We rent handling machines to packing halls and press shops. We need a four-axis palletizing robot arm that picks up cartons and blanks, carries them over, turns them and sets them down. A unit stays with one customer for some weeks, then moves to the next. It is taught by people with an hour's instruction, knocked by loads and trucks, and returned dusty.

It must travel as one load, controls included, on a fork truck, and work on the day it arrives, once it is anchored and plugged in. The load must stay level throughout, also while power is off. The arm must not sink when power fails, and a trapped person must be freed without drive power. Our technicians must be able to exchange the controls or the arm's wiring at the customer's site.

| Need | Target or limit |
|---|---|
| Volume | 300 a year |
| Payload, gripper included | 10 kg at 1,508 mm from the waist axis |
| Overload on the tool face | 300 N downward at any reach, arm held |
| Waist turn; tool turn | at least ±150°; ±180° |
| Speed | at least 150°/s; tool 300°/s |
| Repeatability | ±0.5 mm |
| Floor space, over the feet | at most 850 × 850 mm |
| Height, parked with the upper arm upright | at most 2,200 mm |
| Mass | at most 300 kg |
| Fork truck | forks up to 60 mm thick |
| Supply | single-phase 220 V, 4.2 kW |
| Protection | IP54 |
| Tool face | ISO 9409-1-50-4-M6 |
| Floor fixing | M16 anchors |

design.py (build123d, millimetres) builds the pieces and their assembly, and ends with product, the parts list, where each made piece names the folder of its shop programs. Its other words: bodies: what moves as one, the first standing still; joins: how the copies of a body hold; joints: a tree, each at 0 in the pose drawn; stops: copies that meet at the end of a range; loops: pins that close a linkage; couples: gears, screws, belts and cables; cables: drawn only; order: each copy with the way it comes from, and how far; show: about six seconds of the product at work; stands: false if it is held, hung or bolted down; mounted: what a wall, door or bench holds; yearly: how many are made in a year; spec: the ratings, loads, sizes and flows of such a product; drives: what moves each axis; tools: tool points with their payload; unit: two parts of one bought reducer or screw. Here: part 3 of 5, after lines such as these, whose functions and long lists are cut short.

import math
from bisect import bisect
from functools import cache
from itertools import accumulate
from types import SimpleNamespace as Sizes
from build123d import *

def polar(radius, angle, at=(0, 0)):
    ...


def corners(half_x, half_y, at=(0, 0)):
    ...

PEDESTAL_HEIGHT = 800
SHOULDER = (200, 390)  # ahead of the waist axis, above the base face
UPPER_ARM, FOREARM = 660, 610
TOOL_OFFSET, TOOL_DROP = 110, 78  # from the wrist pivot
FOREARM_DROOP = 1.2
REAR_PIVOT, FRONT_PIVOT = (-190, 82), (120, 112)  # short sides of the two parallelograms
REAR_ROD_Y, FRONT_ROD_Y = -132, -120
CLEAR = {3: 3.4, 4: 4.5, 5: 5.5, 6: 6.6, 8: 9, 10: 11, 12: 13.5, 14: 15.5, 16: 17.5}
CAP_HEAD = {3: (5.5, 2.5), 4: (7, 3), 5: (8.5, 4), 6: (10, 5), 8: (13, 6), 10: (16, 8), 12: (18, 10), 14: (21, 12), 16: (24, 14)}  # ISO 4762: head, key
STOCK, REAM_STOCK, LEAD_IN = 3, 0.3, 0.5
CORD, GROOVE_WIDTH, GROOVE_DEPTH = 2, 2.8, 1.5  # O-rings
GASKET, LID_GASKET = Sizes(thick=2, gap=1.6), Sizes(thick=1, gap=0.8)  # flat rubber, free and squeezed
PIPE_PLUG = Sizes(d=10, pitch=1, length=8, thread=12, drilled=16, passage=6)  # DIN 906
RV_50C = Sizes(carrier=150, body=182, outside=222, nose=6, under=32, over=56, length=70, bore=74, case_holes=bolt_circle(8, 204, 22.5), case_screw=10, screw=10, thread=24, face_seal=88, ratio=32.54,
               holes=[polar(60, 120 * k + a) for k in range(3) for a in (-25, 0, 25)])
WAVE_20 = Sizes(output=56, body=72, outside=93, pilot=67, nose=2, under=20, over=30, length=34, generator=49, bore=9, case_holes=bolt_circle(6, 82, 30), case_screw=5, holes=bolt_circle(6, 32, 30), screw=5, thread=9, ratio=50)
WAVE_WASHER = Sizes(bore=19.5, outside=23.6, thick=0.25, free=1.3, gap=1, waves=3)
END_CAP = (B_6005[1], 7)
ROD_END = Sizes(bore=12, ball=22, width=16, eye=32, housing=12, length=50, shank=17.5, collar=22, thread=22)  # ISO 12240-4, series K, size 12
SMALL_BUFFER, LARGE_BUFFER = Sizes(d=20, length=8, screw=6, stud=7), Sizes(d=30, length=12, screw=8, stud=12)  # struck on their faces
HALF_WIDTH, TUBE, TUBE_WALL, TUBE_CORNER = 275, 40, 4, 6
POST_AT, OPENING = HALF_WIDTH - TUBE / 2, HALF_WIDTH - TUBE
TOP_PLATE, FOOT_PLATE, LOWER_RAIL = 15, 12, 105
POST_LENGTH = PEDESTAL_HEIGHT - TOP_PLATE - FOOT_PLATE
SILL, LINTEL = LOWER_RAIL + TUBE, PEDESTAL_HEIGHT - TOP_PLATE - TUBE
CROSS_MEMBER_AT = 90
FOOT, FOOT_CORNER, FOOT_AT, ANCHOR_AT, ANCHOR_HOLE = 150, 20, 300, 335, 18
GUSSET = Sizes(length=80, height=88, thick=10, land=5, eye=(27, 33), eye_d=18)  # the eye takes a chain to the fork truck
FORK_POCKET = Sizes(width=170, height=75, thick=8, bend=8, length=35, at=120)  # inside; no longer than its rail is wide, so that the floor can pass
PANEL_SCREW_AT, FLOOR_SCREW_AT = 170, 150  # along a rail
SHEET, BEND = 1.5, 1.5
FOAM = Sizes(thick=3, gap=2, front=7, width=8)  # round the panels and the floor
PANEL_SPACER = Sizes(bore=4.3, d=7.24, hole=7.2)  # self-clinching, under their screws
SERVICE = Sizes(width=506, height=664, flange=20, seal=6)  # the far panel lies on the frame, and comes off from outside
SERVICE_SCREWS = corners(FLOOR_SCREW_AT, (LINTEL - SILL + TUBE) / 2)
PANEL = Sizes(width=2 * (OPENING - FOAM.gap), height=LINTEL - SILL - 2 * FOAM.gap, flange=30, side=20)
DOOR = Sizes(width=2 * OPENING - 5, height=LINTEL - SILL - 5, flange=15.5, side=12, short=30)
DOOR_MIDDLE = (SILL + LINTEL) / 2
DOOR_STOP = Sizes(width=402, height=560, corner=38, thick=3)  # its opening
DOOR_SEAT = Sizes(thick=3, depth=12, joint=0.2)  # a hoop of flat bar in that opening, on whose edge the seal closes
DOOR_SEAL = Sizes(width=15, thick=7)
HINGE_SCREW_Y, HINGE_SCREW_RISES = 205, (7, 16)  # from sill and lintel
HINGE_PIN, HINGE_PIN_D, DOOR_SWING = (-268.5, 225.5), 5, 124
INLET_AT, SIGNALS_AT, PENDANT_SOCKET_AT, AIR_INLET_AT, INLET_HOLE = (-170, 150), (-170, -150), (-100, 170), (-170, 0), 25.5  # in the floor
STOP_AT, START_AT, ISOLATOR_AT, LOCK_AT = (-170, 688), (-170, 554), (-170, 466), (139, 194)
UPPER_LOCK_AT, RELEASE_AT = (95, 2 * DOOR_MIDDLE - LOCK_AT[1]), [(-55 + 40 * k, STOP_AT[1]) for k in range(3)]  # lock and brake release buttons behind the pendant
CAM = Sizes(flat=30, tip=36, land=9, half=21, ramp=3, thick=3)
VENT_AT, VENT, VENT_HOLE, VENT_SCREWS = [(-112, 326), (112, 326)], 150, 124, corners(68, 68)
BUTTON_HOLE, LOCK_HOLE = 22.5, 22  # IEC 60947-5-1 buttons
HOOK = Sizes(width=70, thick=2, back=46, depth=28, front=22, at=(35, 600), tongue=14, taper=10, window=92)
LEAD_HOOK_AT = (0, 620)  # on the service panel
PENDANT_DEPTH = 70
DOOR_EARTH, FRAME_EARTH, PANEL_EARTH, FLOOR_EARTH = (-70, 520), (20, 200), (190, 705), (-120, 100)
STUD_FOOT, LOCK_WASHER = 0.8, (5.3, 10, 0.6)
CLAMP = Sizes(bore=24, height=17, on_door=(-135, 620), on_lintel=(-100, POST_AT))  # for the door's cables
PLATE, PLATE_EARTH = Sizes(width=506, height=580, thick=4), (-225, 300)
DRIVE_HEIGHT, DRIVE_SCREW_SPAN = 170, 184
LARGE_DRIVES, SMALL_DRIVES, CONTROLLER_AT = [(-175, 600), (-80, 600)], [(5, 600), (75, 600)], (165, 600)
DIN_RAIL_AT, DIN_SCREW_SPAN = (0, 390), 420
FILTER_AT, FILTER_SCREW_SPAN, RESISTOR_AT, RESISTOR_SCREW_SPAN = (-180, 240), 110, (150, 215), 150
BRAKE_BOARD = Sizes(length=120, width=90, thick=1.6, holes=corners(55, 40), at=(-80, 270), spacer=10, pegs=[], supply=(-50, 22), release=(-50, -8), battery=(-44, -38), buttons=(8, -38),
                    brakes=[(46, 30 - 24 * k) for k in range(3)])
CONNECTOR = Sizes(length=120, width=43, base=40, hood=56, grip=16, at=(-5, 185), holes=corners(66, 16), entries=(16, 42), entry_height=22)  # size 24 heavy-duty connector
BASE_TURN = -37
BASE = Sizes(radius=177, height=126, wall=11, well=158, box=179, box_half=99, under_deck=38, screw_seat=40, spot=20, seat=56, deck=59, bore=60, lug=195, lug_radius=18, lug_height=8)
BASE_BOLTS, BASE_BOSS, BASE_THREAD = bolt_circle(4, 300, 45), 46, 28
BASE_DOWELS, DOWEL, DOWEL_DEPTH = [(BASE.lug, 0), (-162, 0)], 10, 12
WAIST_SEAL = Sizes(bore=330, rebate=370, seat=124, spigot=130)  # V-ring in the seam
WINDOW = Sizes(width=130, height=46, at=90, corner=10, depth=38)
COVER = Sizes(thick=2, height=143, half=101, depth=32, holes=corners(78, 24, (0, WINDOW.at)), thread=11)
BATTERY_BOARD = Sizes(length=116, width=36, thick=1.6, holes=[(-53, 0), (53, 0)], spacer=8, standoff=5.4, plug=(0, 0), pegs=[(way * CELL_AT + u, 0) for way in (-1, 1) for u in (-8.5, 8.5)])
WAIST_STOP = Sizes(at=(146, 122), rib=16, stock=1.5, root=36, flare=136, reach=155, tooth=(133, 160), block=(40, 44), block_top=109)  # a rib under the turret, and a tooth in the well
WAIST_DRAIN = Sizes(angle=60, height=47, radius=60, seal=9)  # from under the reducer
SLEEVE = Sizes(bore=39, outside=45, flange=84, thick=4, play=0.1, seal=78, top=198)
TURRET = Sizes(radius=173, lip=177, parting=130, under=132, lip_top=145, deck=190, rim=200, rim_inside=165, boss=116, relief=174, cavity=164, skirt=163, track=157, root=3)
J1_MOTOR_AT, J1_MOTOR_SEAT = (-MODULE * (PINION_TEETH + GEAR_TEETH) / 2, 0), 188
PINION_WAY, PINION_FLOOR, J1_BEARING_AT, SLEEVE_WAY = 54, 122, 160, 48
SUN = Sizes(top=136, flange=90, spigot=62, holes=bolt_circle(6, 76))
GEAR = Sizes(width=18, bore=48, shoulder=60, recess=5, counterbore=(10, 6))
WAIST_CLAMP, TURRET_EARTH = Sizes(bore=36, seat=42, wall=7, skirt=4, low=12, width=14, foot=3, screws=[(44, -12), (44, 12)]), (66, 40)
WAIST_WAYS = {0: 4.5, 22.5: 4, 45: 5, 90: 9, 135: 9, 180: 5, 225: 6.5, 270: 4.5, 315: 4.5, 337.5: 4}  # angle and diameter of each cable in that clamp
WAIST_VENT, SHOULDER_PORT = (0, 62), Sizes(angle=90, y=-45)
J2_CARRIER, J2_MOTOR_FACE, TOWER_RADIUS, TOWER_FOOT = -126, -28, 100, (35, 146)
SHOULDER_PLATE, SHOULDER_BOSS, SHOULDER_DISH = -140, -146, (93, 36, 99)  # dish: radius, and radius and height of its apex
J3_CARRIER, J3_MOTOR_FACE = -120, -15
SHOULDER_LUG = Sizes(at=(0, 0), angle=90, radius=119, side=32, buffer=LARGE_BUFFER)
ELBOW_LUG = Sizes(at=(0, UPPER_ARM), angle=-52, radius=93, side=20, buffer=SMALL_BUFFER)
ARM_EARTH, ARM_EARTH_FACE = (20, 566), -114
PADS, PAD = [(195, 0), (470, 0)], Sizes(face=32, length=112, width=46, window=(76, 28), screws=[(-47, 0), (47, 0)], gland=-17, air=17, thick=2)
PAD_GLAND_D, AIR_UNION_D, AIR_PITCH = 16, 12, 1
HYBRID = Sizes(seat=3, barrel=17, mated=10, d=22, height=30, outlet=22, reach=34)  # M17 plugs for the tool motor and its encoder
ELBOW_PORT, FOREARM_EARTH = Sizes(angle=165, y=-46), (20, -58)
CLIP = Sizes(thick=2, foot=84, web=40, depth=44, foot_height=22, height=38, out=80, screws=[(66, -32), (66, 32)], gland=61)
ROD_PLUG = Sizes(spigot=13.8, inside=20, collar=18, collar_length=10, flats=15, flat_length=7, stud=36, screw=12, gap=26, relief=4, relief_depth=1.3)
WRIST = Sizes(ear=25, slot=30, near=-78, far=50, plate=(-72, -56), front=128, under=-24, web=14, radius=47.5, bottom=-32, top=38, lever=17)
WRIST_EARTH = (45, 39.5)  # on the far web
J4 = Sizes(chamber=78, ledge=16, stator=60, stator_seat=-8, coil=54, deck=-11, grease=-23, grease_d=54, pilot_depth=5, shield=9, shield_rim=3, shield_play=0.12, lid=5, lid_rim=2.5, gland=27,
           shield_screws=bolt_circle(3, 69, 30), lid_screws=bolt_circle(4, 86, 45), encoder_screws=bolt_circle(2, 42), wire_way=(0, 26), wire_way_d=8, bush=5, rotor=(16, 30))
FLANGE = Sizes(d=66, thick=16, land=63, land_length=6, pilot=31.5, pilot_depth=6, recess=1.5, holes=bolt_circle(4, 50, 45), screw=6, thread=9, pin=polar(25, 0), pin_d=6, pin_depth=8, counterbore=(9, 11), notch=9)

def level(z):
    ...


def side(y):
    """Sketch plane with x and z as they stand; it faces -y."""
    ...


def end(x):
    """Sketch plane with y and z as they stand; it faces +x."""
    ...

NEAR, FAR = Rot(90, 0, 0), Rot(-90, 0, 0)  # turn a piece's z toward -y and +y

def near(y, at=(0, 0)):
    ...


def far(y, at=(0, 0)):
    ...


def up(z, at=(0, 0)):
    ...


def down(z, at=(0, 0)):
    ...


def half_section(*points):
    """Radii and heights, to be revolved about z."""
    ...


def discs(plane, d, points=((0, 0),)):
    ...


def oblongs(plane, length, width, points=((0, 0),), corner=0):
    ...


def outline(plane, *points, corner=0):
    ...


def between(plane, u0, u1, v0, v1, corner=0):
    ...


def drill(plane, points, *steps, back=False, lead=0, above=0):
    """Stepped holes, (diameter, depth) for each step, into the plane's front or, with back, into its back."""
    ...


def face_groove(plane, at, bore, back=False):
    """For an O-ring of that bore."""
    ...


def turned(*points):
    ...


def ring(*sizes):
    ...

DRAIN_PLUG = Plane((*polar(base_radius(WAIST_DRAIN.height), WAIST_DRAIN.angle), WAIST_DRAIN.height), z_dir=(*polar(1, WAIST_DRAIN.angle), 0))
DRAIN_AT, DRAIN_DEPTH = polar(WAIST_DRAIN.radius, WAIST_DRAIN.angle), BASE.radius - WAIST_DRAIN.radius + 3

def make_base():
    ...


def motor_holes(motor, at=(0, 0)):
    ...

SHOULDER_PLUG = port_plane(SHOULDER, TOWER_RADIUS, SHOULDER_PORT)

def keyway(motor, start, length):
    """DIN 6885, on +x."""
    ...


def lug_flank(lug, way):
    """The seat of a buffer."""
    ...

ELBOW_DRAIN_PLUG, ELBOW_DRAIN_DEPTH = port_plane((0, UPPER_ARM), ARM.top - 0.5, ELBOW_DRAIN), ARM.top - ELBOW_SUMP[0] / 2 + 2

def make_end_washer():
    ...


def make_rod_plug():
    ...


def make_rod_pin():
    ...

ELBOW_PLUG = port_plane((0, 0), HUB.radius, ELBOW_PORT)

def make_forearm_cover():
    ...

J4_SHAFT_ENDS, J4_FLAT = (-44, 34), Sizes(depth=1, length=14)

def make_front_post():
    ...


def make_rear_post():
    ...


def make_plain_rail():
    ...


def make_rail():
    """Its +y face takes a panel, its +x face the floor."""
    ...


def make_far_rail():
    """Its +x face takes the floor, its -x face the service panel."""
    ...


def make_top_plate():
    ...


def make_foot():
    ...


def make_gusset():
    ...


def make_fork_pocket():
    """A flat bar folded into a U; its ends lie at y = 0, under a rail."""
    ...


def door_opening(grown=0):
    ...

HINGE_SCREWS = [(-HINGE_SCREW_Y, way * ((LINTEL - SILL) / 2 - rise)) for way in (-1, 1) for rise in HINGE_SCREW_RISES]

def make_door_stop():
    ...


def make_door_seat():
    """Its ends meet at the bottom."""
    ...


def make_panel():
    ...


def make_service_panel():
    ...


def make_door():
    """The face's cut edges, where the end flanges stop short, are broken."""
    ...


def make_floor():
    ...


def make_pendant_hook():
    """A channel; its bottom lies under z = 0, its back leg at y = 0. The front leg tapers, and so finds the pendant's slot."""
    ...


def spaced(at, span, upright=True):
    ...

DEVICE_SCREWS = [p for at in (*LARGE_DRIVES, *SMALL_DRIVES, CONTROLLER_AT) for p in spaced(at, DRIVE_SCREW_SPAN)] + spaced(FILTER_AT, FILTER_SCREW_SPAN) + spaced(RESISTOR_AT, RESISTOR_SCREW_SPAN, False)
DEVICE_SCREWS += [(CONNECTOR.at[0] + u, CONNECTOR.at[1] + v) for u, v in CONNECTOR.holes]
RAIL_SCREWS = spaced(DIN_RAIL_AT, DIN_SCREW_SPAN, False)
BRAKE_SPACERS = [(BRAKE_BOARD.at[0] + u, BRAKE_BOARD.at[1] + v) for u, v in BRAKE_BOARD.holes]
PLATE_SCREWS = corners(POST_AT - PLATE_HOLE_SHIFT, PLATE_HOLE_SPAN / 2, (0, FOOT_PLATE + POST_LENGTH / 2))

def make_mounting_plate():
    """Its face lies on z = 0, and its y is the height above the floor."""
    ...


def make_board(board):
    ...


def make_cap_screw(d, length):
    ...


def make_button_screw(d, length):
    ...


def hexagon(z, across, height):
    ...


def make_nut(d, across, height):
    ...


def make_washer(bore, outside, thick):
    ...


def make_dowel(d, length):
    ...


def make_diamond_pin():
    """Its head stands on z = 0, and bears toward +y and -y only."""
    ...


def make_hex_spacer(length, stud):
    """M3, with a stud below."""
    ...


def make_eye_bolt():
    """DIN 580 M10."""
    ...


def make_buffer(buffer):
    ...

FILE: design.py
def make_wave_washer():
    """About z = 0, as it stands free."""
    w = WAVE_WASHER
    with BuildPart() as washer:
        sections = []
        for k in range(9):
            angle, z = k * 45 / w.waves, (w.free - w.thick) / 2 * math.cos(math.radians(45 * k))
            sections.append(between(Plane((0, 0, z), x_dir=(*polar(1, angle), 0), z_dir=(*polar(1, angle - 90), 0)), w.bore / 2, w.outside / 2, -w.thick / 2, w.thick / 2))
        wave = loft(sections, mode=Mode.PRIVATE)
        with PolarLocations(0, w.waves):
            add(wave)
    return washer.part


def make_bearing_ring(size, outer):
    bore, outside, width = size
    race = bore + 0.32 * (outside - bore)
    return ring(race + 0.3, outside, width, 0.3) if outer else ring(bore, race, width, 0)


def make_lip_seal(size):
    """Lip and rubber case are drawn as they stand free."""
    r, big, width = size[0] / 2 - 0.4, size[1] / 2 + 0.12, size[2]
    return turned((r, 0.5), (r + 1.5, 0), (big, 0), (big, width), (big - 1.2, width), (big - 1.2, 1.5), (r + 1.8, 1.5), (r + 1.8, width - 1), (r, width - 1))


def make_v_ring():
    """Its lip is drawn 0.6 into the turret."""
    r, high = WAIST_SEAL.bore / 2, TURRET.under - WAIST_SEAL.seat
    return turned((r - 0.3, 0), (r + 5, 0), (r + 5, 3), (r + 2, 4.5), (r + 6.5, high), (r + 6, high + 0.6), (r - 0.3, 5.5))


def make_end_cap():
    """Its rubber rim is drawn as it stands free."""
    r, width = END_CAP[0] / 2, END_CAP[1]
    return turned((r - 1.2, 0), (r - 0.3, 0), (r + 0.25, 1), (r + 0.25, width - 2), (r - 0.3, width), (0, width), (0, width - 1.2), (r - 1.2, width - 1.2))


def make_o_ring(bore):
    with BuildPart() as seal:
        Torus((bore + CORD) / 2, CORD / 2)
    return seal.part


def make_gland(thread, bore, across, length, stub):
    """Cable gland or conduit fitting; its thread points to -z."""
    with BuildPart() as gland:
        hexagon(0, across, 0.25 * length)
        revolve(half_section((0, -stub), (thread / 2, -stub), (thread / 2, 0), (across / 2 - 0.5, 0), (across / 2 - 0.5, 0.75 * length), (bore / 2 + 2, length), (0, length)), Axis.Z)
        drill(level(length), [(0, 0)], (bore, length / 2), (min(bore, thread - 4), length + stub))
    return gland.part


def make_hybrid_socket():
    """Its thread points to -z."""
    with BuildPart() as socket:
        hexagon(0, 19, HYBRID.seat)
        extrude(discs(Plane.XY, PAD_GLAND_D), -7)
        extrude(discs(Plane.XY, HYBRID.barrel), HYBRID.seat + HYBRID.mated)
        drill(level(-7), [(0, 0)], (11, 7), back=True)
    return socket.part


def make_hybrid_plug():
    """Angled; its cable leaves toward -x."""
    h = HYBRID
    with BuildPart() as plug:
        extrude(discs(level(h.seat), h.d), h.height)
        fillet(plug.edges().sort_by(Axis.Z)[-1], 5)
        extrude(discs(end(0), h.d - 6, [(0, h.outlet)]), -h.reach)
        drill(level(h.seat), [(0, 0)], (h.barrel, h.mated), back=True)
        drill(end(-h.reach), [(0, h.outlet)], (11, 12), back=True)
    return plug.part


def make_rod_end_housing():
    """The eye's axis is z; the shank points to +x."""
    e = ROD_END
    with BuildPart() as housing:
        extrude(discs(level(-e.housing / 2), e.eye), e.housing)
        fillet(housing.edges().filter_by(GeomType.CIRCLE), 2)
        extrude(discs(end(e.eye / 2 - 4), e.housing - 0.5), 10)
        extrude(discs(end(e.eye / 2 + 3), e.shank), e.length - e.eye / 2 - 3)
        extrude(discs(end(e.length - 6.5), e.collar), 6.5)
        Sphere(e.ball / 2 + 0.05, mode=Mode.SUBTRACT)
        drill(end(e.length), [(0, 0)], (ROD_PLUG.screw, e.thread + 4))
    return housing.part


def make_rod_end_ball():
    with BuildPart() as ball:
        Sphere(ROD_END.ball / 2)
        Box(30, 30, ROD_END.width, mode=Mode.INTERSECT)
        drill(level(ROD_END.width / 2), [(0, 0)], (ROD_END.bore, ROD_END.width))
    return ball.part


# ================================================================ bought: motors and reducers (z = 0 on the mounting face)
def motor_frame(motor, start, length):
    """The frame's square, relieved at its corners for the screws."""
    extrude(oblongs(level(start), motor.frame - 1, motor.frame - 1, corner=motor.corner), length)
    reach = motor.pcd / 2 / math.sqrt(2) - CAP_HEAD[motor.screw][0] / 2 - 1.5
    extrude(oblongs(level(start), 40, 40, corners(reach + 20, reach + 20), 7), length, mode=Mode.SUBTRACT)


def socket_at(motor, z, d, reach):
    """A round plug on the motor's +x side."""
    extrude(oblongs(end(motor.frame / 2 - 30), d + 6, d + 6, [(0, z)], 3), reach - 14 - motor.frame / 2 + 30)
    extrude(discs(end(reach - 14), d, [(0, z)]), 14)


def make_motor_stator(motor):
    with BuildPart() as stator:
        motor_frame(motor, 0, motor.stator)
        extrude(oblongs(Plane.XY, motor.frame, motor.frame, corner=motor.corner), motor.flange)
        extrude(discs(Plane.XY, motor.pilot), -motor.spigot)
        drill(level(motor.flange), motor_holes(motor), (CLEAR[motor.screw], motor.flange))
        socket_at(motor, motor.stator - 0.15 * motor.frame, 0.17 * motor.frame, motor.frame / 2 + 20)
        drill(level(motor.stator), [(0, 0)], (motor.collar + 0.1, motor.stator + motor.spigot))
        extrude(discs(level(19), 0.5 * motor.frame + 1), motor.stator - 33, mode=Mode.SUBTRACT)
        for z in (19, motor.stator - 24):  # room for the end turns
            extrude(discs(level(z), 0.72 * motor.frame), 10, mode=Mode.SUBTRACT)
    return stator.part


def make_motor_rotor(motor):
    r, collar, core, tail = motor.shaft / 2, motor.collar / 2, motor.frame / 4, motor.stator + motor.brake
    with BuildPart() as rotor:
        revolve(half_section((0, -motor.reach), (r - 0.6, -motor.reach), (r, 0.6 - motor.reach), (r, -motor.step), (collar, -motor.step), (collar, 19.1), (core, 19.1), (core, motor.stator - 14.1), (collar, motor.stator - 14.1),
                             (collar, tail - 1), (4.5, tail - 1), (4.5, tail + 14), (0, tail + 14)), Axis.Z)
        extrude(between(level(3 - motor.reach), 0, r + 2.5, -motor.key / 2, motor.key / 2), motor.reach - motor.step - 8)  # key, DIN 6885
        drill(level(-motor.reach), [(0, 0)], (6, 18), back=True)
    return rotor.part


def make_motor_brake(motor, d=None):
    """In the motor's frame, or a slim round one of that diameter."""
    with BuildPart() as brake:
        if d:
            extrude(discs(level(motor.stator), d), motor.brake)
        else:
            motor_frame(motor, motor.stator, motor.brake)
        drill(level(motor.stator), [(0, 0)], (0.66 * motor.frame, 6), (motor.collar + 0.4, motor.brake), back=True)
    return brake.part


def make_motor_encoder(motor):
    start, r = motor.stator + motor.brake, motor.cap / 2
    with BuildPart() as encoder:
        extrude(discs(level(start), motor.cap), motor.cap_length)
        fillet(encoder.edges().sort_by(Axis.Z)[-1], 7)
        extrude(discs(end(r - 6), 16, [(0, start + 11)]), 14)
        extrude(discs(end(r + 8), 11, [(0, start + 11)]), 12)
        drill(level(start), [(0, 0)], (9.2, 15), back=True)
    return encoder.part


def reducer_bearings(rv):
    """Height of each main bearing, and their width."""
    width = round(rv.length / 7)
    return (rv.nose + 6, rv.length - 2 - width), width


def make_reducer_case(rv):
    (low, high), width = reducer_bearings(rv)
    r, big, seat, pins = rv.body / 2, rv.outside / 2, rv.carrier / 2 + 4, rv.carrier / 2 + 1
    groove = rv.over + 4
    with BuildPart() as case:
        revolve(half_section((seat, rv.nose), (r, rv.nose), (r, rv.under), (big - 1, rv.under), (big, rv.under + 1), (big, rv.over), (r, rv.over), (r, groove), (r - GROOVE_DEPTH, groove), (r - GROOVE_DEPTH, groove + GROOVE_WIDTH),
                             (r, groove + GROOVE_WIDTH), (r, rv.length - 1), (r - 1, rv.length), (seat, rv.length), (seat, high), (pins, high), (pins, low + width), (seat, low + width)), Axis.Z)
        drill(level(rv.over), rv.case_holes, (CLEAR[rv.case_screw], rv.over - rv.under))
    return case.part


def make_reducer_bearing(rv):
    return ring(rv.carrier - 9.9, rv.carrier + 8, reducer_bearings(rv)[1], 0.3)


def make_reducer_seal(rv):
    """Its lip is drawn as it stands free, 0.6 into the carrier."""
    r = rv.carrier / 2
    return turned((r + 0.6, 0), (r + 4, 0), (r + 4, 5), (r + 0.6, 5), (r - 0.6, 3.5), (r - 0.6, 1.5))


def make_reducer_carrier(rv, hollow=False):
    """With the two cycloidal discs between its halves."""
    (low, high), width = reducer_bearings(rv)
    r, seat, disc = rv.carrier / 2, rv.carrier / 2 - 5, (high - low - width - 5) / 2
    first, second = low + width + 2, low + width + 3 + disc
    with BuildPart() as carrier:
        revolve(half_section((0, 0), (r - LEAD_IN, 0), (r, LEAD_IN), (r, low), (seat, low), (seat, first), (r + 0.8, first), (r + 0.8, first + disc), (seat, first + disc), (seat, second), (r + 0.8, second), (r + 0.8, second + disc),
                             (seat, second + disc), (seat, high + width), (r, high + width), (r, rv.length - 1), (0, rv.length - 1)), Axis.Z)
        if hollow:
            drill(Plane.XY, [(0, 0)], (SLEEVE.flange, SLEEVE.thick), (SLEEVE_WAY, 30), (rv.bore, rv.length), back=True)
            drill(Plane.XY, [DRAIN_AT], (PIPE_PLUG.passage, low + width + 4), back=True)  # grease way
        else:
            drill(Plane.XY, [(0, 0)], (rv.bore, rv.length), back=True)
        drill(Plane.XY, rv.holes, (rv.screw, rv.thread), back=True)
        face_groove(Plane.XY, (0, 0), rv.face_seal, back=True)
    return carrier.part


def make_reducer_sun():
    top, r = SUN.top - BASE.seat, RV_50C.bore / 2 - 0.05
    with BuildPart() as sun:
        revolve(half_section((SLEEVE_WAY / 2, 30.1), (r, 30.1), (r, RV_50C.length), (SUN.flange / 2, RV_50C.length), (SUN.flange / 2, top), (SUN.spigot / 2, top), (SUN.spigot / 2, top + GEAR.recess - 1), (SLEEVE_WAY / 2, top + GEAR.recess - 1)), Axis.Z)
        drill(level(top), SUN.holes, (5, 9.5))
    return sun.part


def make_input_gear(motor, rv, length):
    """Supplied with the reducer, bored for the motor; z = 0 is the motor's face."""
    r, nose = rv.bore / 2 - 1, -motor.step - length
    with BuildPart() as gear:
        revolve(half_section((0, nose), (11, nose), (11, nose + 14), (r, nose + 22), (r, -motor.step), (0, -motor.step)), Axis.Z)
        drill(level(-motor.step), [(0, 0)], (motor.shaft, motor.reach - motor.step + 1), (CLEAR[6], length), lead=LEAD_IN)
        keyway(motor, -motor.reach, motor.reach)
        drill(level(nose), [(0, 0)], (11, length - motor.reach + motor.step - 16), back=True)
    return gear.part

def make_wave_case():
    w = WAVE_20
    with BuildPart() as case:
        revolve(half_section((w.output / 2 + 0.05, w.nose), (w.body / 2 - 1, w.nose), (w.body / 2, w.nose + 1), (w.body / 2, w.under), (w.outside / 2 - 1, w.under), (w.outside / 2, w.under + 1), (w.outside / 2, w.over), (w.pilot / 2, w.over),
                             (w.pilot / 2, w.over + 0.4), (w.pilot / 2 - GROOVE_DEPTH, w.over + 0.4), (w.pilot / 2 - GROOVE_DEPTH, w.over + 0.4 + GROOVE_WIDTH), (w.pilot / 2, w.over + 0.4 + GROOVE_WIDTH), (w.pilot / 2, w.length + 0.5),
                             (26.1, w.length + 0.5), (26.1, 12.1), (30.05, 12.1), (30.05, 5.9), (w.output / 2 + 0.05, 5.9)), Axis.Z)
        drill(level(w.over), w.case_holes, (CLEAR[w.case_screw], w.over - w.under))
    return case.part


def make_wave_output():
    """Inner ring of the crossed roller bearing, with the flexible cup."""
    w = WAVE_20
    with BuildPart() as output:
        revolve(half_section((0, 0), (w.output / 2, 0), (w.output / 2, 6), (30, 6), (30, 12), (25.2, 12), (25.2, 24), (26, 24), (26, w.length - 1), (24.6, w.length - 1), (24.6, 11), (0, 11)), Axis.Z)
        drill(Plane.XY, w.holes, (w.screw, w.thread + 1), back=True)
    return output.part


def make_wave_generator():
    w, base = WAVE_20, FLANGE.thick - TOOL_DROP
    low, high = J4_SHAFT_ENDS[0] - base - 0.5, -28 - base
    with BuildPart() as generator:
        revolve(half_section((0, low), (10, low), (10, 24), (w.generator / 2, 24), (w.generator / 2, 32), (10, 32), (10, high), (0, high)), Axis.Z)
        with BuildSketch(level(low)):
            Circle(w.bore / 2)
            with Locations((w.bore / 2 - J4_FLAT.depth + 0.02, 0)):
                Rectangle(5, 12, align=(Align.MIN, Align.CENTER), mode=Mode.SUBTRACT)
        extrude(amount=high - low, mode=Mode.SUBTRACT)
        drill(level(high), [(0, 0)], (w.bore, 2.5))
    return generator.part


def make_j4_stator():
    r, height = J4.stator / 2 - 0.02, J4.ledge - J4.stator_seat - 2
    return turned((J4.rotor[1] / 2 + 0.5, 2), (17, 2), (18, -2), (25, -2), (26, 0), (r, 0), (r, height - 4), (26, height - 4), (25, height - 1), (18, height - 1), (17, height - 4), (J4.rotor[1] / 2 + 0.5, height - 4))


def make_j4_rotor():
    return ring(*J4.rotor, 17, 0.3)


def make_j4_encoder():
    with BuildPart() as encoder:
        extrude(discs(Plane.XY, 35), 12)
        extrude(oblongs(Plane.XY, 50, 9, corner=4), 2)
        extrude(between(level(3), -5, 5, 15, 21), 5)
        drill(Plane.XY, [(0, 0)], (14, 2.9), (24.4, 9.1), (10, 12), back=True)
        drill(level(2), J4.encoder_screws, (CLEAR[3], 2))
        drill(level(12), J4.encoder_screws, (6.2, 10))
    return encoder.part


def make_j4_encoder_disc():
    return turned((4, 3), (12, 3), (12, 4.5), (6.5, 4.5), (6.5, 9), (4, 9))


# ================================================================ bought: door fittings (z = 0 on the door's face)
def make_hinge_frame_leaf(way):
    """At the sill (way 1) or the lintel (-1), in the pedestal's x and y."""
    stop, y = DOOR.flange - HALF_WIDTH, HINGE_SCREW_Y
    with BuildPart() as leaf:
        extrude(between(Plane.XY, -274, stop, y - 5, 231), 2 * way)
        extrude(between(Plane.XY, stop - 7, stop, y - 5, y + 5), (HINGE_SCREW_RISES[1] + 5) * way)
        drill(end(stop), [(y, rise * way) for rise in HINGE_SCREW_RISES], (4, 6))
        extrude(discs(Plane.XY, HINGE_PIN_D - 0.05, [HINGE_PIN]), 26 * way)
    return leaf.part


def make_hinge_door_leaf(way):
    with BuildPart() as leaf:
        extrude(between(level(2 * way), SHEET - HALF_WIDTH, -263.5, 212, 229.4), 28 * way)
        drill(level(30), [HINGE_PIN], (HINGE_PIN_D, 60))
    return leaf.part


def make_door_seal():
    """Stands on z = 0, at its free thickness."""
    with BuildPart() as seal:
        extrude(door_opening((DOOR_SEAL.width - DOOR_SEAT.thick) / 2), DOOR_SEAL.thick)
        extrude(door_opening((-DOOR_SEAL.width - DOOR_SEAT.thick) / 2), DOOR_SEAL.thick, mode=Mode.SUBTRACT)
    return seal.part


def make_foam_frame(width, height):
    """Round the flanges of a tray, at its free thickness; its corner blocks shut the slits between them."""
    block = FOAM.thick + BEND + SHEET + 0.5
    with BuildPart() as foam:
        extrude(oblongs(level(-FOAM.front), width + 2 * FOAM.thick, height + 2 * FOAM.thick).cut(oblongs(level(-FOAM.front), width, height)), -FOAM.width)
        extrude(oblongs(level(-1), block, block, corners((width - block) / 2 + FOAM.thick, (height - block) / 2 + FOAM.thick)), 1 - FOAM.front - FOAM.width)
    return foam.part


def make_service_seal():
    """Stands on z = 0, at its free thickness."""
    width, height = 2 * (OPENING + SERVICE.seal), LINTEL - SILL + 2 * SERVICE.seal
    with BuildPart() as foam:
        extrude(oblongs(Plane.XY, width + 2 * FOAM.width, height + 2 * FOAM.width).cut(oblongs(Plane.XY, width, height)), FOAM.thick)
    return foam.part


LOCK_CAM = DOOR.flange + DOOR_STOP.thick + 0.05


def make_lock_housing():
    r = LOCK_HOLE / 2
    return turned((8.05, 3), (14, 3), (16, 1), (16, 0), (r, 0), (r, -LOCK_CAM + 0.1), (6.05, -LOCK_CAM + 0.1), (6.05, -3), (8.05, -3))


def make_lock_plug():
    with BuildPart() as plug:
        revolve(half_section((0, 3.5), (8, 3.5), (8, -2.95), (6, -2.95), (6, -LOCK_CAM), (0, -LOCK_CAM)), Axis.Z)
        extrude(oblongs(level(-LOCK_CAM), 8, 8), -2.9)
        extrude(oblongs(level(3.5), 28, 4, corner=1.5), 6)
        drill(level(-LOCK_CAM - 2.9), [(0, 0)], (5, 10), back=True)
    return plug.part


def make_lock_cam():
    """Its sides and tip are pressed back as ramps, which draw the door onto its seal."""
    with BuildPart() as cam:
        for z, rim, mode in ((-LOCK_CAM, CAM.thick, Mode.ADD), (-LOCK_CAM - CAM.thick, 1, Mode.SUBTRACT)):
            edge = between(level(z - CAM.ramp), -CAM.half, CAM.half, -CAM.tip, CAM.land)
            loft([between(level(z), -CAM.land, CAM.land, -CAM.flat, CAM.land), edge], mode=mode)
            extrude(edge, -rim, mode=mode)
        extrude(oblongs(level(-LOCK_CAM), 8.05, 8.05), -CAM.thick, mode=Mode.SUBTRACT)
    return cam.part


def make_button_body(bezel, height, depth):
    """Bezel, threaded barrel and contact block, which passes the hole."""
    with BuildPart() as body:
        revolve(half_section((0, height), (12, height), (bezel / 2, height - 2), (bezel / 2, 0), (11, 0), (11, -16), (0, -16)), Axis.Z)
        extrude(oblongs(level(-16), 15, 15, corner=1.5), 16 - depth)
    return body.part


def make_stop_mushroom():
    return turned((0, 6), (11, 6), (11, 18), (20, 19), (20, 26), (17, 30), (9, 32), (0, 32.5))


def make_start_lens():
    return turned((0, 8), (12, 8), (12, 16), (15, 17), (15, 22), (12, 25), (0, 26))


def make_release_cap():
    return turned((0, 4), (11, 4), (11, 6), (0, 6.5))


def make_isolator_plate():
    with BuildPart() as plate:
        extrude(oblongs(Plane.XY, 74, 78, corner=3), 6)
        extrude(discs(level(6), 56), 7, taper=8)
        extrude(discs(Plane.XY, 22), -16)
    return plate.part


def make_isolator_handle():
    with BuildPart() as handle:
        extrude(discs(level(13), 40), 4)
        extrude(outline(level(13), (-7, 24), (-5, -40), (5, -40), (7, 24), corner=3), 16, taper=4)
    return handle.part


def make_isolator_block():
    with BuildPart() as block:
        extrude(discs(level(-SHEET), 32), -16)
        extrude(oblongs(level(-17), 48, 60, corner=3), -41)
        drill(level(-SHEET), [(0, 0)], (22, 15))
        extrude(oblongs(level(-58), 48, 30, corner=3), -8)
        drill(level(-58), [(u, v) for u in (-14, 0, 14) for v in (-23, 23)], (6, 5), back=True)
    return block.part


def make_vent():
    slats = [-VENT / 2 + 27 + 10.2 * k for k in range(12)]
    with BuildPart() as vent:
        extrude(oblongs(Plane.XY, VENT, VENT, corner=3), 8)
        extrude(between(level(8), -VENT / 2 + 1, VENT / 2 - 1, -VENT / 2 + 1, -VENT / 2 + 22, 2), 7)
        extrude(oblongs(Plane.XY, VENT_HOLE - 1, VENT_HOLE - 1, corner=3), -18)
        extrude(between(level(-15), -59, 59, -52, 59), 23, mode=Mode.SUBTRACT)
        drill(level(-15), [(0, 0)], (100, 3))
        extrude(discs(level(-15), 10, corners(52.5, 52.5)), 6)
        with BuildSketch(end(-VENT / 2 + 1)) as louvres:
            with Locations(*[(v, 0) for v in slats]):
                Polygon((2, 7.9), (7, 7.9), (-1, 15), (-3, 15), (-3, 13), align=None)
        extrude(louvres.sketch, VENT - 2)
        drill(Plane.XY, VENT_SCREWS, (4, 7), back=True)
        drill(level(-18), corners(52.5, 52.5), (4, 7), back=True)
    return vent.part


def make_fan():
    with BuildPart() as fan:
        extrude(oblongs(level(-18), 120, 120, corner=6), -25)
        drill(level(-18), [(0, 0)], (114, 25))
        extrude(discs(level(-21), 44), -22)
        with BuildSketch(level(-43)):
            with PolarLocations(36, 4, 45):
                Rectangle(46, 5)
        extrude(amount=3)
        with BuildSketch(level(-34)):
            with PolarLocations(37, 7):
                Trapezoid(22, 36, 78, rotation=90)
        extrude(amount=2)
        drill(level(-18), corners(52.5, 52.5), (CLEAR[4], 25))
    return fan.part


def make_cable_clamp():
    """On a bonded foot; the bundle runs along x."""
    with BuildPart() as clamp:
        extrude(oblongs(Plane.XY, 28, 28, corner=3), 4)
        extrude(discs(end(0), CLAMP.bore + 4, [(0, CLAMP.height)]), 6, both=True)
        extrude(discs(end(0), CLAMP.bore, [(0, CLAMP.height)]), 6, both=True, mode=Mode.SUBTRACT)
    return clamp.part


def in_harness(slot):
    """The cables lie round the wall of the waist's sleeve; slot is an angle."""
    return polar(WAIST_CLAMP.bore / 2 - (5 if slot in (90, 135) else 3.5), slot)


def make_harness_insert():
    """Grips and seals each cable. Its lip runs on the sleeve's end, and is drawn 0.4 into it."""
    c, rim, lip = WAIST_CLAMP, SLEEVE.outside / 2 + 0.8, SLEEVE.top - TURRET.deck - 0.4
    r, top = c.seat / 2, c.low + c.width
    with BuildPart() as insert:
        revolve(half_section((0, c.low - 2), (r - 1, c.low - 2), (r - 0.4, lip), (r + 0.7, lip), (r + 0.7, c.low - 2), (rim, c.low - 2), (rim, c.low), (r, c.low), (r, top), (0, top)), Axis.Z)
        for slot, d in WAIST_WAYS.items():
            drill(level(top), [in_harness(slot)], (d, c.width + 2))
    return insert.part


def make_harness_clamp():
    """Overhangs the sleeve and carries the harness, which hangs from it and twists over its whole length."""
    c, (x, y) = WAIST_CLAMP, WAIST_CLAMP.screws[1]
    with BuildPart() as clamp:
        extrude(between(Plane.XY, x - 17, x + 8, -y - 7, y + 7, 3), c.foot)
        extrude(between(Plane.XY, x - 17, x - 9, -10, 10), c.low + c.width)
        extrude(between(level(c.low), 0, x - 9, -10, 10), c.width)
        extrude(discs(level(c.skirt), c.bore + 2 * c.wall), c.low + c.width - c.skirt)
        drill(level(c.low + c.width), [(0, 0)], (c.seat, c.width), (SLEEVE.outside + 2, c.low + c.width), lead=1)
        drill(level(c.foot), c.screws, (CLEAR[5], c.foot))
    return clamp.part


def make_weld_stud():
    """M5 x 12; its wide flange stays bare, as a seat for the toothed washer."""
    return turned((0, 0), (6.5, 0), (6.5, STUD_FOOT), (2.5, STUD_FOOT), (2.5, 12), (0, 12))


# The pendant, in the door's sideways and height
PENDANT_OUTLINE = [(-108, 570), (-101, 540), (-76, 531), (-48, 538), (148, 536), (181, 568), (185, 592), (170, 668), (160, 717), (12, 717), (-8, 698), (-89, 698)]
PENDANT_SCREEN = (-52, 113, 573, 672)
PENDANT_KEYS = [(-85, -66, 596, 670), (121, 143, 578, 632), (121, 143, 640, 670), (150, 160, 640, 670), (-35, 97, 547, 566)]
PENDANT_BUTTONS, PENDANT_STOP = [(39, 695), (73, 695), (107, 695)], (140, 694)


def make_pendant():
    face = level(PENDANT_DEPTH)
    with BuildPart() as pendant:
        extrude(outline(level(26), *PENDANT_OUTLINE, corner=12), PENDANT_DEPTH - 26)
        fillet(pendant.faces().sort_by(Axis.Z)[-1].edges(), 7)
        # Grips on its back
        extrude(outline(level(26), (-100, 572), (-80, 555), (150, 555), (177, 575), (179, 595), (168, 650), (-88, 650), corner=10), -26, taper=6)
        extrude(between(level(26), 20, 156, 676, 712, 12), -14, taper=6)
        extrude(between(level(26), 122, 158, 676, 712, 12), -21, taper=6)
        extrude(between(face, *PENDANT_SCREEN, 2), -7, mode=Mode.SUBTRACT)
        for keys in PENDANT_KEYS:
            extrude(between(face, *keys, 2), -4, mode=Mode.SUBTRACT)
        drill(face, PENDANT_BUTTONS, (24, 6))
        drill(face, [PENDANT_STOP], (34, 8))
        # A wide window for the hook, and a slot that narrows onto its tongue
        u, v, half = *HOOK.at, HOOK.window / 2
        extrude(between(Plane.XY, u - half, u + half, v - HOOK.front, v + HOOK.back + 6), 3 * HOOK.thick, mode=Mode.SUBTRACT)
        extrude(between(Plane.XY, u - half, u + half, v - HOOK.front, v + HOOK.front - HOOK.tongue + 2), HOOK.depth + 0.3, mode=Mode.SUBTRACT)
        flank = [(HOOK.width / 2 + 1, 2 * HOOK.thick + 2), (HOOK.width / 2 + 1 - HOOK.taper, HOOK.front)]
        slot = outline(level(HOOK.depth - HOOK.thick - 0.3), *[(u + way * across, v + rise) for way in (1, -1) for across, rise in flank[::way]])
        extrude(slot, HOOK.thick + 0.6, mode=Mode.SUBTRACT)
    return pendant.part


def make_pendant_screen():
    with BuildPart() as screen:
        extrude(between(level(PENDANT_DEPTH - 7), *PENDANT_SCREEN, 2), 1.5)
    return screen.part


def make_pendant_keys(k):
    u0, u1, v0, v1 = PENDANT_KEYS[k]
    upright = v1 - v0 > u1 - u0
    count = max(round((v1 - v0 if upright else u1 - u0) / 15), 1)
    with BuildPart() as keys:
        extrude(between(level(PENDANT_DEPTH - 4), u0, u1, v0, v1, 2), 1)
        with BuildSketch(level(PENDANT_DEPTH - 3)):
            with Locations(((u0 + u1) / 2, (v0 + v1) / 2)):
                with GridLocations((u1 - u0) / count, (v1 - v0) / count, 1 if upright else count, count if upright else 1):
                    Rectangle(min(u1 - u0 - 4, 11), 11)
        extrude(amount=0.6)
    return keys.part


def make_pendant_button(d, height):
    return turned((0, 0), (d / 2, 0), (d / 2, height - 2), (d / 2 - 2, height), (0, height))


# ================================================================ bought: controls (z = 0 on the mounting plate)
def fixing_tabs(span, width, upright=True):
    size = (width, span + 12) if upright else (span + 12, width)
    extrude(oblongs(Plane.XY, *size, corner=3), 3)
    drill(level(3), spaced((0, 0), span, upright), (CLEAR[4], 3))


def make_drive(width, depth, fins):
    with BuildPart() as drive:
        fixing_tabs(DRIVE_SCREW_SPAN, width)
        extrude(oblongs(Plane.XY, width, DRIVE_HEIGHT, corner=2), depth)
        if fins:
            extrude(oblongs(level(12), fins, DRIVE_HEIGHT, [(width / 2 - fins / 2, 0)]), depth - 60, mode=Mode.SUBTRACT)
            for z in range(20, depth - 50, 10):
                extrude(oblongs(level(z), fins, DRIVE_HEIGHT, [(width / 2 - fins / 2, 0)]), 2)
        # Plugs for mains, motor, encoder, stop circuit and field bus, and the display
        extrude(oblongs(level(depth), 13, 52, [(-12, 22), (-12, -48)], 1), 14)
        extrude(oblongs(level(depth), 12, 22, [(12, -58), (12, -29), (12, 0), (12, 30)], 1), 14)
        extrude(oblongs(level(depth), width - 16, 14, [(0, 68)]), -1, mode=Mode.SUBTRACT)
    return drive.part


def make_mains_filter():
    with BuildPart() as box:
        fixing_tabs(FILTER_SCREW_SPAN, 58)
        extrude(oblongs(Plane.XY, 58, FILTER_SCREW_SPAN - 20, corner=4), 45)
        extrude(oblongs(level(45), 40, 12, [(0, -32), (0, 32)], 1), 12)
    return box.part


RESISTOR_SWITCH = 52  # its thermal switch, from its middle


def make_brake_resistor():
    with BuildPart() as resistor:
        fixing_tabs(RESISTOR_SCREW_SPAN, 40, upright=False)
        extrude(oblongs(Plane.XY, RESISTOR_SCREW_SPAN - 16, 40), 20)
        extrude(oblongs(level(20), RESISTOR_SCREW_SPAN, 3, [(0, v) for v in (-12, -4, 4, 12)]), -3, mode=Mode.SUBTRACT)
        extrude(discs(level(17), 18, [(RESISTOR_SWITCH, 0)]), 10)
    return resistor.part


def make_din_rail():
    """EN 60715, 35 x 7.5."""
    half = [(12.5, 1), (12.5, 7.5), (17.5, 7.5), (17.5, 6.5), (13.5, 6.5), (13.5, 0)]
    with BuildPart() as rail:
        extrude(outline(end(0), *half, *[(-v, z) for v, z in reversed(half)]), DIN_SCREW_SPAN / 2 + 12, both=True)
        drill(level(1), spaced((0, 0), DIN_SCREW_SPAN, False), (CLEAR[4], 1))
    return rail.part


def make_rail_device(width, height, depth, poles):
    """Clips on the rail; a row of terminals above and below its front."""
    with BuildPart() as device:
        extrude(oblongs(level(7.5), width, height, corner=1.5), depth - 18)
        extrude(oblongs(level(7.5), width, height - 36, corner=1.5), depth)
        for way in (-1, 1):
            extrude(outline(end(0), *[(way * v, z) for v, z in ((17.6, 7.5), (17.6, 6.45), (17, 6.45), (17.6, 4), (19.5, 4), (19.5, 7.5))]), width / 2 - 2, both=True)
        drill(level(depth - 10.5), [((k - (poles - 1) / 2) * width / poles, way * (height / 2 - 9)) for k in range(poles) for way in (-1, 1)], (5, 4))
    return device.part


# Place along the rail, width, height, depth and poles
RAIL_DEVICES = {"Branch breaker": (-207, 18, 84, 68, 2), "Breaker": (-178, 36, 84, 68, 2), "Contactor": (-132, 45, 80, 86, 4), "Safety relay": (-35, 45, 100, 112, 6), "Power supply": (22, 63, 125, 113, 6),
                "IO module": (92, 70, 96, 62, 9), "Terminal block": (161, 62, 64, 44, 8)}


def make_connector_socket():
    """Surface housing; the leads from the drives come in through two glands on its upper side."""
    c = CONNECTOR
    with BuildPart() as socket:
        extrude(oblongs(Plane.XY, c.length + 22, c.width + 1, corner=4), 3)
        extrude(oblongs(Plane.XY, c.length, c.width, corner=6), c.base)
        extrude(discs(side(0), 24, [(u, c.entry_height) for u in c.entries]), -c.width / 2 - 10)
        extrude(oblongs(level(c.base), 30, c.width + 7, [(-36, 0), (36, 0)], 2), -4)  # locking levers
        drill(level(3), c.holes, (CLEAR[4], 3))
    return socket.part


def make_connector_plug():
    """On the end of the arm's harness, which its cord grip holds against pull and twist."""
    c = CONNECTOR
    with BuildPart() as plug:
        extrude(oblongs(level(c.base), c.length, c.width, corner=6), c.hood, taper=1)
        extrude(discs(level(c.base + c.hood), 40), c.grip)
        drill(level(c.base + c.hood + c.grip), [(0, 0)], (30, c.grip))
    return plug.part


def make_floor_socket():
    """Through the floor, z = 0 on the floor."""
    return turned((0, -22), (12.5, -22), (12.5, 0), (17, 0), (17, 5), (13, 8), (13, 26), (0, 26))


# ================================================================ places
def facing_rear(x):
    return Location(Plane((x, 0, 0), x_dir=(0, -1, 0), z_dir=(-1, 0, 0)))


def spot(place, x=0, y=0, z=0):
    return list((place * Pos(x, y, z)).position)


TURRET_AT = Pos(0, 0, PEDESTAL_HEIGHT)
BASE_AT = TURRET_AT * Rot(0, 0, BASE_TURN)
COVER_AT = BASE_AT * facing_rear(-BASE.box - GASKET.gap - COVER.thick)
ARM_AT = TURRET_AT * Pos(SHOULDER[0], 0, SHOULDER[1])
ELBOW_AT = ARM_AT * Pos(0, 0, UPPER_ARM)
FOREARM_AT = ELBOW_AT * Rot(0, FOREARM_DROOP, 0)
NOSE_AT = FOREARM_AT * Pos(FOREARM, 0, 0)
WRIST_AT = Pos(NOSE_AT.position)
TOOL_AT = WRIST_AT * Pos(TOOL_OFFSET, 0, 0)
J1_REDUCER_AT, J1_CARRIER_AT = TURRET_AT * up(BASE.seat), BASE_AT * up(BASE.seat)
J2_REDUCER_AT, J3_REDUCER_AT, J3_CARRIER_AT = ARM_AT * far(J2_CARRIER), FOREARM_AT * far(J3_CARRIER), ELBOW_AT * far(J3_CARRIER)
J4_REDUCER_AT = TOOL_AT * up(FLANGE.thick - TOOL_DROP)
J1_AT = TURRET_AT * up(J1_MOTOR_SEAT, J1_MOTOR_AT) * Rot(0, 0, 90)
J2_AT = ARM_AT * far(J2_MOTOR_FACE) * Rot(0, 0, 180)
J3_AT = FOREARM_AT * far(J3_MOTOR_FACE) * Rot(0, 0, 180)
REAR_ROD_AT = ARM_AT * near(REAR_ROD_Y, REAR_PIVOT) * Rot(0, 0, 90)  # x along the rod
FRONT_ROD_AT = ELBOW_AT * Pos(FRONT_PIVOT[0], FRONT_ROD_Y, FRONT_PIVOT[1]) * Rot(0, FOREARM_DROOP, 0) * NEAR
ROD_STARTS = [REAR_ROD_AT, FRONT_ROD_AT]
ROD_ENDS = [REAR_ROD_AT * Pos(UPPER_ARM, 0, 0) * Rot(0, 0, 180), FRONT_ROD_AT * Pos(FOREARM, 0, 0) * Rot(0, 0, 180)]
TUBE_START, TO_EYE = Pos(ROD_END.length + ROD_PLUG.gap, 0, 0), Rot(0, -90, 0)
# Heads of the rod pins: at the bracket, the crank's rear, the crank's front and the wrist
PIN_HEADS = [ROD_STARTS[0] * up(ROD_END.width / 2), ROD_ENDS[0] * down(-ROD_END.width / 2), ROD_STARTS[1] * down(-ROD_END.width / 2), ROD_ENDS[1] * up(ROD_END.width / 2)]
CLIP_GLAND_AT = FOREARM_AT * far(J3_MOTOR_FACE + CLIP.depth, (CLIP.gland, 0))
PAD_PLACES = [FOREARM_AT * far(PAD.face + GASKET.gap, at) * Rot(0, 0, turn) for at, turn in zip(PADS, (0, 180))]
HYBRID_PLACES = [*[at * up(PAD.thick, (PAD.gland, 0)) for at in PAD_PLACES], TOOL_AT * far(WRIST.far, (0, J4.gland))]
PLUG_PLACES = [TURRET_AT * up(TURRET.deck, WAIST_VENT), TURRET_AT * SHOULDER_PLUG.location, FOREARM_AT * ELBOW_PLUG.location, BASE_AT * DRAIN_PLUG.location, ARM_AT * near(SHOULDER_PLATE), ARM_AT * ELBOW_DRAIN_PLUG.location]
WAIST_BUFFERS = [TURRET_AT * near(-WAIST_STOP.rib / 2, WAIST_STOP.at), TURRET_AT * far(WAIST_STOP.rib / 2, WAIST_STOP.at)]
SHOULDER_BUFFERS, ELBOW_BUFFERS = ([ARM_AT * lug_flank(lug, way).location for way in (-1, 1)] for lug in (SHOULDER_LUG, ELBOW_LUG))
LID_AT = TOOL_AT * up(WRIST.top + LID_GASKET.gap)
DOOR_AT, PLATE_AT = facing_rear(-HALF_WIDTH), facing_rear(OPENING - PLATE.thick)
QUARTERS = [Rot(0, 0, a) for a in (0, 90, 180, 270)]
SERVICE_AT, CONNECTOR_AT = near(HALF_WIDTH + FOAM.gap, (0, DOOR_MIDDLE)), PLATE_AT * Pos(*CONNECTOR.at)
LEAD_HOOK_PLACE = QUARTERS[3] * DOOR_AT * up(FOAM.gap + SHEET, LEAD_HOOK_AT)
CLAMP_PLACES = [DOOR_AT * up(-SHEET, CLAMP.on_door) * Rot(0, 180, 0), down(LINTEL, CLAMP.on_lintel)]
STUD_PLACES = [PLATE_AT * up(0, PLATE_EARTH), DOOR_AT * down(-SHEET, DOOR_EARTH), down(PEDESTAL_HEIGHT - TOP_PLATE, FRAME_EARTH),
               *[turn * DOOR_AT * down(-SHEET, PANEL_EARTH) for turn in QUARTERS[1:3]], near(HALF_WIDTH + FOAM.gap, PANEL_EARTH), up(SILL, FLOOR_EARTH)]
EARTH_PLACES = [TURRET_AT * up(TURRET.deck, TURRET_EARTH), FOREARM_AT * far(J3_MOTOR_FACE, FOREARM_EARTH), WRIST_AT * up(WRIST.web, WRIST_EARTH), ARM_AT * near(ARM_EARTH_FACE, ARM_EARTH)]
# On the rails, under the screws of panels and floor
PANEL_SEATS = [turn * place for turn in QUARTERS[1:3] for way in (-1, 1) for place in (up(SILL, (-POST_AT, way * PANEL_SCREW_AT)), down(LINTEL, (-POST_AT, way * PANEL_SCREW_AT)))]
SERVICE_SEATS = [far(HALF_WIDTH, (x, DOOR_MIDDLE + z)) for x, z in SERVICE_SCREWS]
FLOOR_SEATS = [turn * far(-OPENING, (way * FLOOR_SCREW_AT, SILL - TUBE / 2)) for turn in QUARTERS[::2] for way in (-1, 1)]
STOP_BACK = DOOR_AT * Pos(0, DOOR_MIDDLE, -DOOR.flange - DOOR_STOP.thick)
LOCK_PLACES = [DOOR_AT * Pos(*LOCK_AT), DOOR_AT * Pos(*UPPER_LOCK_AT) * Rot(0, 0, 180)]
HINGE_PLACES = [Pos(0, 0, SILL), Pos(0, 0, LINTEL)]
PLUGS = Sizes(large=150, small=135, controller=120)  # depth of the units on the mounting plate
BOARD_AT = PLATE_AT * up(BRAKE_BOARD.spacer, BRAKE_BOARD.at)
BATTERY_AT = COVER_AT * up(-COVER.thick - BATTERY_BOARD.spacer, (0, WINDOW.at)) * Rot(0, 180, 0)
IN_GROOVE = GROOVE_DEPTH / 2
J2_GEAR_LENGTH, J3_GEAR_LENGTH = 82, 94


def motor_screws(place, motor):
    return [place * up(motor.flange, p) for p in motor_holes(motor)]


def case_seal(place, rv):
    return place * up(rv.over + 4 + GROOVE_WIDTH / 2)


def on_rail(name, shift=0):
    return PLATE_AT * Pos(RAIL_DEVICES[name][0] + shift, DIN_RAIL_AT[1], 0)


def make_device(name):
    return make_rail_device(*RAIL_DEVICES[name][1:])


if __name__ == "__main__":
    cap, button = make_cap_screw, make_button_screw
    rail, foot, gusset, panel, eye_bolt, vent = make_rail(), make_foot(), make_gusset(), make_panel(), make_eye_bolt(), make_vent()
    front_post, rear_post, plain_rail, plug, rod_pin = make_front_post(), make_rear_post(), make_plain_rail(), make_rod_plug(), make_rod_pin()
    rod_eye, rod_ball, buffer, end_washer, forearm_cover = make_rod_end_housing(), make_rod_end_ball(), make_buffer(SMALL_BUFFER), make_end_washer(), make_forearm_cover()
    large_drive, small_drive = make_drive(80, PLUGS.large, 18), make_drive(55, PLUGS.small, 8)
    assembly = Compound(children=[
        # Pedestal
        *[turn * Pos(FOOT_AT, FOOT_AT, 0) * foot for turn in QUARTERS],  # Foot
        *[Pos(-POST_AT, way * POST_AT, FOOT_PLATE + POST_LENGTH / 2) * front_post for way in (-1, 1)],  # Front post
        *[Pos(POST_AT, way * POST_AT, FOOT_PLATE + POST_LENGTH / 2) * Rot(90 + 90 * way, 0, 0) * rear_post for way in (-1, 1)],  # Rear post
        *[turn * near(0, (-POST_AT, SILL - TUBE / 2)) * rail for turn in QUARTERS[1:3]],  # Rail
        *[turn * far(0, (-POST_AT, LINTEL + TUBE / 2)) * rail for turn in QUARTERS[1:3]],  # Rail
        *[QUARTERS[3] * far(0, (-POST_AT, z)) * make_far_rail() for z in (SILL - TUBE / 2, LINTEL + TUBE / 2)],  # Far rail
        *[far(0, (-POST_AT, z)) * plain_rail for z in (SILL - TUBE / 2, LINTEL + TUBE / 2)],  # Plain rail
        *[far(0, (way * CROSS_MEMBER_AT, LINTEL + TUBE / 2)) * plain_rail for way in (-1, 1)],  # Plain rail
        *[turn * near(way * POST_AT + GUSSET.thick / 2, (HALF_WIDTH, FOOT_PLATE)) * gusset for turn in QUARTERS for way in (-1, 1)],  # Gusset
        *[facing_rear(x) * Pos(y, LOWER_RAIL, 0) * make_fork_pocket() for x, y in corners(POST_AT, FORK_POCKET.at)],  # Fork pocket
        STOP_BACK * make_door_stop(),  # Door stop-1
        STOP_BACK * make_door_seat(),  # Door seat-1
        up(PEDESTAL_HEIGHT - TOP_PLATE) * make_top_plate(),  # Top plate-1
        *[up(PEDESTAL_HEIGHT, p) * eye_bolt for p in corners(POST_AT, POST_AT)],  # Eye bolt
        *[turn * DOOR_AT * Pos(0, DOOR_MIDDLE, 0) * panel for turn in QUARTERS[1:3]],  # Panel
        *[turn * DOOR_AT * Pos(0, DOOR_MIDDLE, 0) * make_foam_frame(PANEL.width, PANEL.height) for turn in QUARTERS[1:3]],  # Panel seal
        SERVICE_AT * make_service_panel(),  # Service panel-1
        SERVICE_AT * make_service_seal(),  # Service seal-1
        LEAD_HOOK_PLACE * NEAR * make_pendant_hook(),  # Lead hook-1
        *[seat * up(FOAM.gap + SHEET) * button(4, 8) for seat in PANEL_SEATS + SERVICE_SEATS],  # Panel screw
        up(SILL) * make_floor(),  # Floor-1
        up(SILL) * make_foam_frame(PANEL.width, PANEL.width),  # Floor seal-1
        *[seat * up(FOAM.gap + SHEET) * button(4, 8) for seat in FLOOR_SEATS],  # Floor screw
        *[seat * make_washer(PANEL_SPACER.bore, PANEL_SPACER.d, FOAM.gap + SHEET) for seat in PANEL_SEATS + SERVICE_SEATS + FLOOR_SEATS],  # Panel spacer
        up(SILL, INLET_AT) * make_floor_socket(),  # Mains inlet-1
        up(SILL, SIGNALS_AT) * make_floor_socket(),  # Signal socket-1
        up(SILL, PENDANT_SOCKET_AT) * make_floor_socket(),  # Pendant socket-1
        *[down(SILL - SHEET, at) * make_nut(25, 30, 5) for at in (INLET_AT, SIGNALS_AT, PENDANT_SOCKET_AT)],  # Inlet nut
        # Door
        DOOR_AT * Pos(0, DOOR_MIDDLE, 0) * make_door(),  # Door-1
        HINGE_PLACES[0] * make_hinge_frame_leaf(1),  # Lower hinge pin-1
        HINGE_PLACES[0] * make_hinge_door_leaf(1),  # Lower hinge leaf-1
        HINGE_PLACES[1] * make_hinge_frame_leaf(-1),  # Upper hinge pin-1
        HINGE_PLACES[1] * make_hinge_door_leaf(-1),  # Upper hinge leaf-1
        DOOR_AT * down(-SHEET, (0, DOOR_MIDDLE)) * make_door_seal(),  # Door seal-1
        *[STOP_BACK * down(0, p) * button(4, 8) for p in HINGE_SCREWS],  # Hinge screw
        *[place * make_lock_housing() for place in LOCK_PLACES],  # Lock housing
        *[place * make_lock_plug() for place in LOCK_PLACES],  # Lock plug
        *[place * make_lock_cam() for place in LOCK_PLACES],  # Lock cam
        *[place * down(-LOCK_CAM - CAM.thick) * button(5, 8) for place in LOCK_PLACES],  # Cam screw
        *[DOOR_AT * down(-SHEET, at) * make_nut(22, 27, 5) for at in (LOCK_AT, UPPER_LOCK_AT, STOP_AT, START_AT, *RELEASE_AT)],  # Panel nut
        DOOR_AT * Pos(*STOP_AT) * make_button_body(52, 6, 46),  # Stop button-1
        DOOR_AT * Pos(*STOP_AT) * make_stop_mushroom(),  # Stop mushroom-1
        DOOR_AT * Pos(*START_AT) * make_button_body(30, 8, 46),  # Start button-1
        DOOR_AT * Pos(*START_AT) * make_start_lens(),  # Start lens-1
        *[DOOR_AT * Pos(*at) * make_button_body(30, 4, 46) for at in RELEASE_AT],  # Release button
        *[DOOR_AT * Pos(*at) * make_release_cap() for at in RELEASE_AT],  # Release cap
        DOOR_AT * Pos(*ISOLATOR_AT) * make_isolator_plate(),  # Isolator plate-1
        DOOR_AT * Pos(*ISOLATOR_AT) * make_isolator_handle(),  # Isolator handle-1
        DOOR_AT * Pos(*ISOLATOR_AT) * make_isolator_block(),  # Isolator-1
        *[DOOR_AT * Pos(*at) * vent for at in VENT_AT],  # Vent
        *[DOOR_AT * Pos(*at) * down(-SHEET, p) * button(4, 8) for at in VENT_AT for p in VENT_SCREWS],  # Vent screw
        DOOR_AT * Pos(*VENT_AT[0]) * make_fan(),  # Fan-1
        *[DOOR_AT * Pos(*VENT_AT[0]) * down(-43, p) * button(4, 30) for p in corners(52.5, 52.5)],  # Fan screw
        *[place * make_cable_clamp() for place in CLAMP_PLACES],  # Cable clamp
        DOOR_AT * Pos(*HOOK.at) * NEAR * make_pendant_hook(),  # Pendant hook-1
        DOOR_AT * make_pendant(),  # Pendant-1
        DOOR_AT * make_pendant_screen(),  # Pendant screen-1
        DOOR_AT * make_pendant_keys(0),  # Menu keys-1
        DOOR_AT * make_pendant_keys(1),  # Jog keys-1
        DOOR_AT * make_pendant_keys(2),  # Run keys-1
        DOOR_AT * make_pendant_keys(3),  # Speed keys-1
        DOOR_AT * make_pendant_keys(4),  # Function keys-1
        *[DOOR_AT * up(PENDANT_DEPTH - 6, at) * make_pendant_button(20, 4) for at in PENDANT_BUTTONS],  # Pendant switch
        DOOR_AT * up(PENDANT_DEPTH - 8, PENDANT_STOP) * make_pendant_button(29, 8),  # Pendant stop-1
        # Controls
        PLATE_AT * make_mounting_plate(),  # Mounting plate-1
        *[PLATE_AT * up(0, p) * button(4, 8) for p in PLATE_SCREWS],  # Plate screw
        *[place * make_weld_stud() for place in STUD_PLACES],  # Earth stud
        *[place * up(STUD_FOOT + LOCK_WASHER[2]) * make_nut(5, 8, 4.7) for place in STUD_PLACES],  # Earth nut
        *[place * up(STUD_FOOT) * make_washer(*LOCK_WASHER) for place in STUD_PLACES],  # Toothed washer

        *[place * up(LOCK_WASHER[2]) * button(5, 8) for place in EARTH_PLACES],  # Earth screw
        *[place * make_washer(*LOCK_WASHER) for place in EARTH_PLACES],  # Toothed washer
        *[PLATE_AT * Pos(*at) * large_drive for at in LARGE_DRIVES],  # Large servo drive
        *[PLATE_AT * Pos(*at) * small_drive for at in SMALL_DRIVES],  # Small servo drive
        PLATE_AT * Pos(*CONTROLLER_AT) * make_drive(76, PLUGS.controller, 0),  # Controller-1
        PLATE_AT * Pos(*FILTER_AT) * make_mains_filter(),  # Mains filter-1
        PLATE_AT * Pos(*RESISTOR_AT) * make_brake_resistor(),  # Braking resistor-1
        CONNECTOR_AT * make_connector_socket(),  # Arm socket-1
        CONNECTOR_AT * make_connector_plug(),  # Arm plug-1
        *[PLATE_AT * up(3, p) * button(4, 8) for p in DEVICE_SCREWS],  # Device screw
        PLATE_AT * Pos(*DIN_RAIL_AT) * make_din_rail(),  # DIN rail-1
        *[PLATE_AT * up(1, p) * button(4, 6) for p in RAIL_SCREWS],  # Rail screw
        on_rail("Breaker") * make_device("Breaker"),  # Breaker-1
        on_rail("Branch breaker") * make_device("Branch breaker"),  # Branch breaker-1
        *[on_rail("Contactor", shift) * make_device("Contactor") for shift in (0, 48)],  # Contactor
        on_rail("Safety relay") * make_device("Safety relay"),  # Safety relay-1
        on_rail("Power supply") * make_device("Power supply"),  # Power supply-1
        on_rail("IO module") * make_device("IO module"),  # IO module-1
        on_rail("Terminal block") * make_device("Terminal block"),  # Terminal block-1
        *[PLATE_AT * up(0, p) * make_hex_spacer(BRAKE_BOARD.spacer, 5) for p in BRAKE_SPACERS],  # Board spacer
        BOARD_AT * make_board(BRAKE_BOARD),  # Brake board-1
        *[BOARD_AT * up(BRAKE_BOARD.thick, p) * button(3, 6) for p in BRAKE_BOARD.holes],  # Board screw
        # Base
        BASE_AT * make_base(),  # Base-1
        BASE_AT * up(BASE.lug_height - 20, BASE_DOWELS[0]) * make_dowel(DOWEL, 20),  # Base dowel-1
        BASE_AT * up(0, BASE_DOWELS[1]) * make_diamond_pin(),  # Diamond pin-1
        *[BASE_AT * down(-TOP_PLATE, p) * cap(16, 40) for p in BASE_BOLTS],  # Base bolt
        BASE_AT * up(BASE.seat - IN_GROOVE, DRAIN_AT) * make_o_ring(WAIST_DRAIN.seal),  # Drain O-ring-1
        BASE_AT * up(WAIST_SEAL.seat) * make_v_ring(),  # Waist seal-1
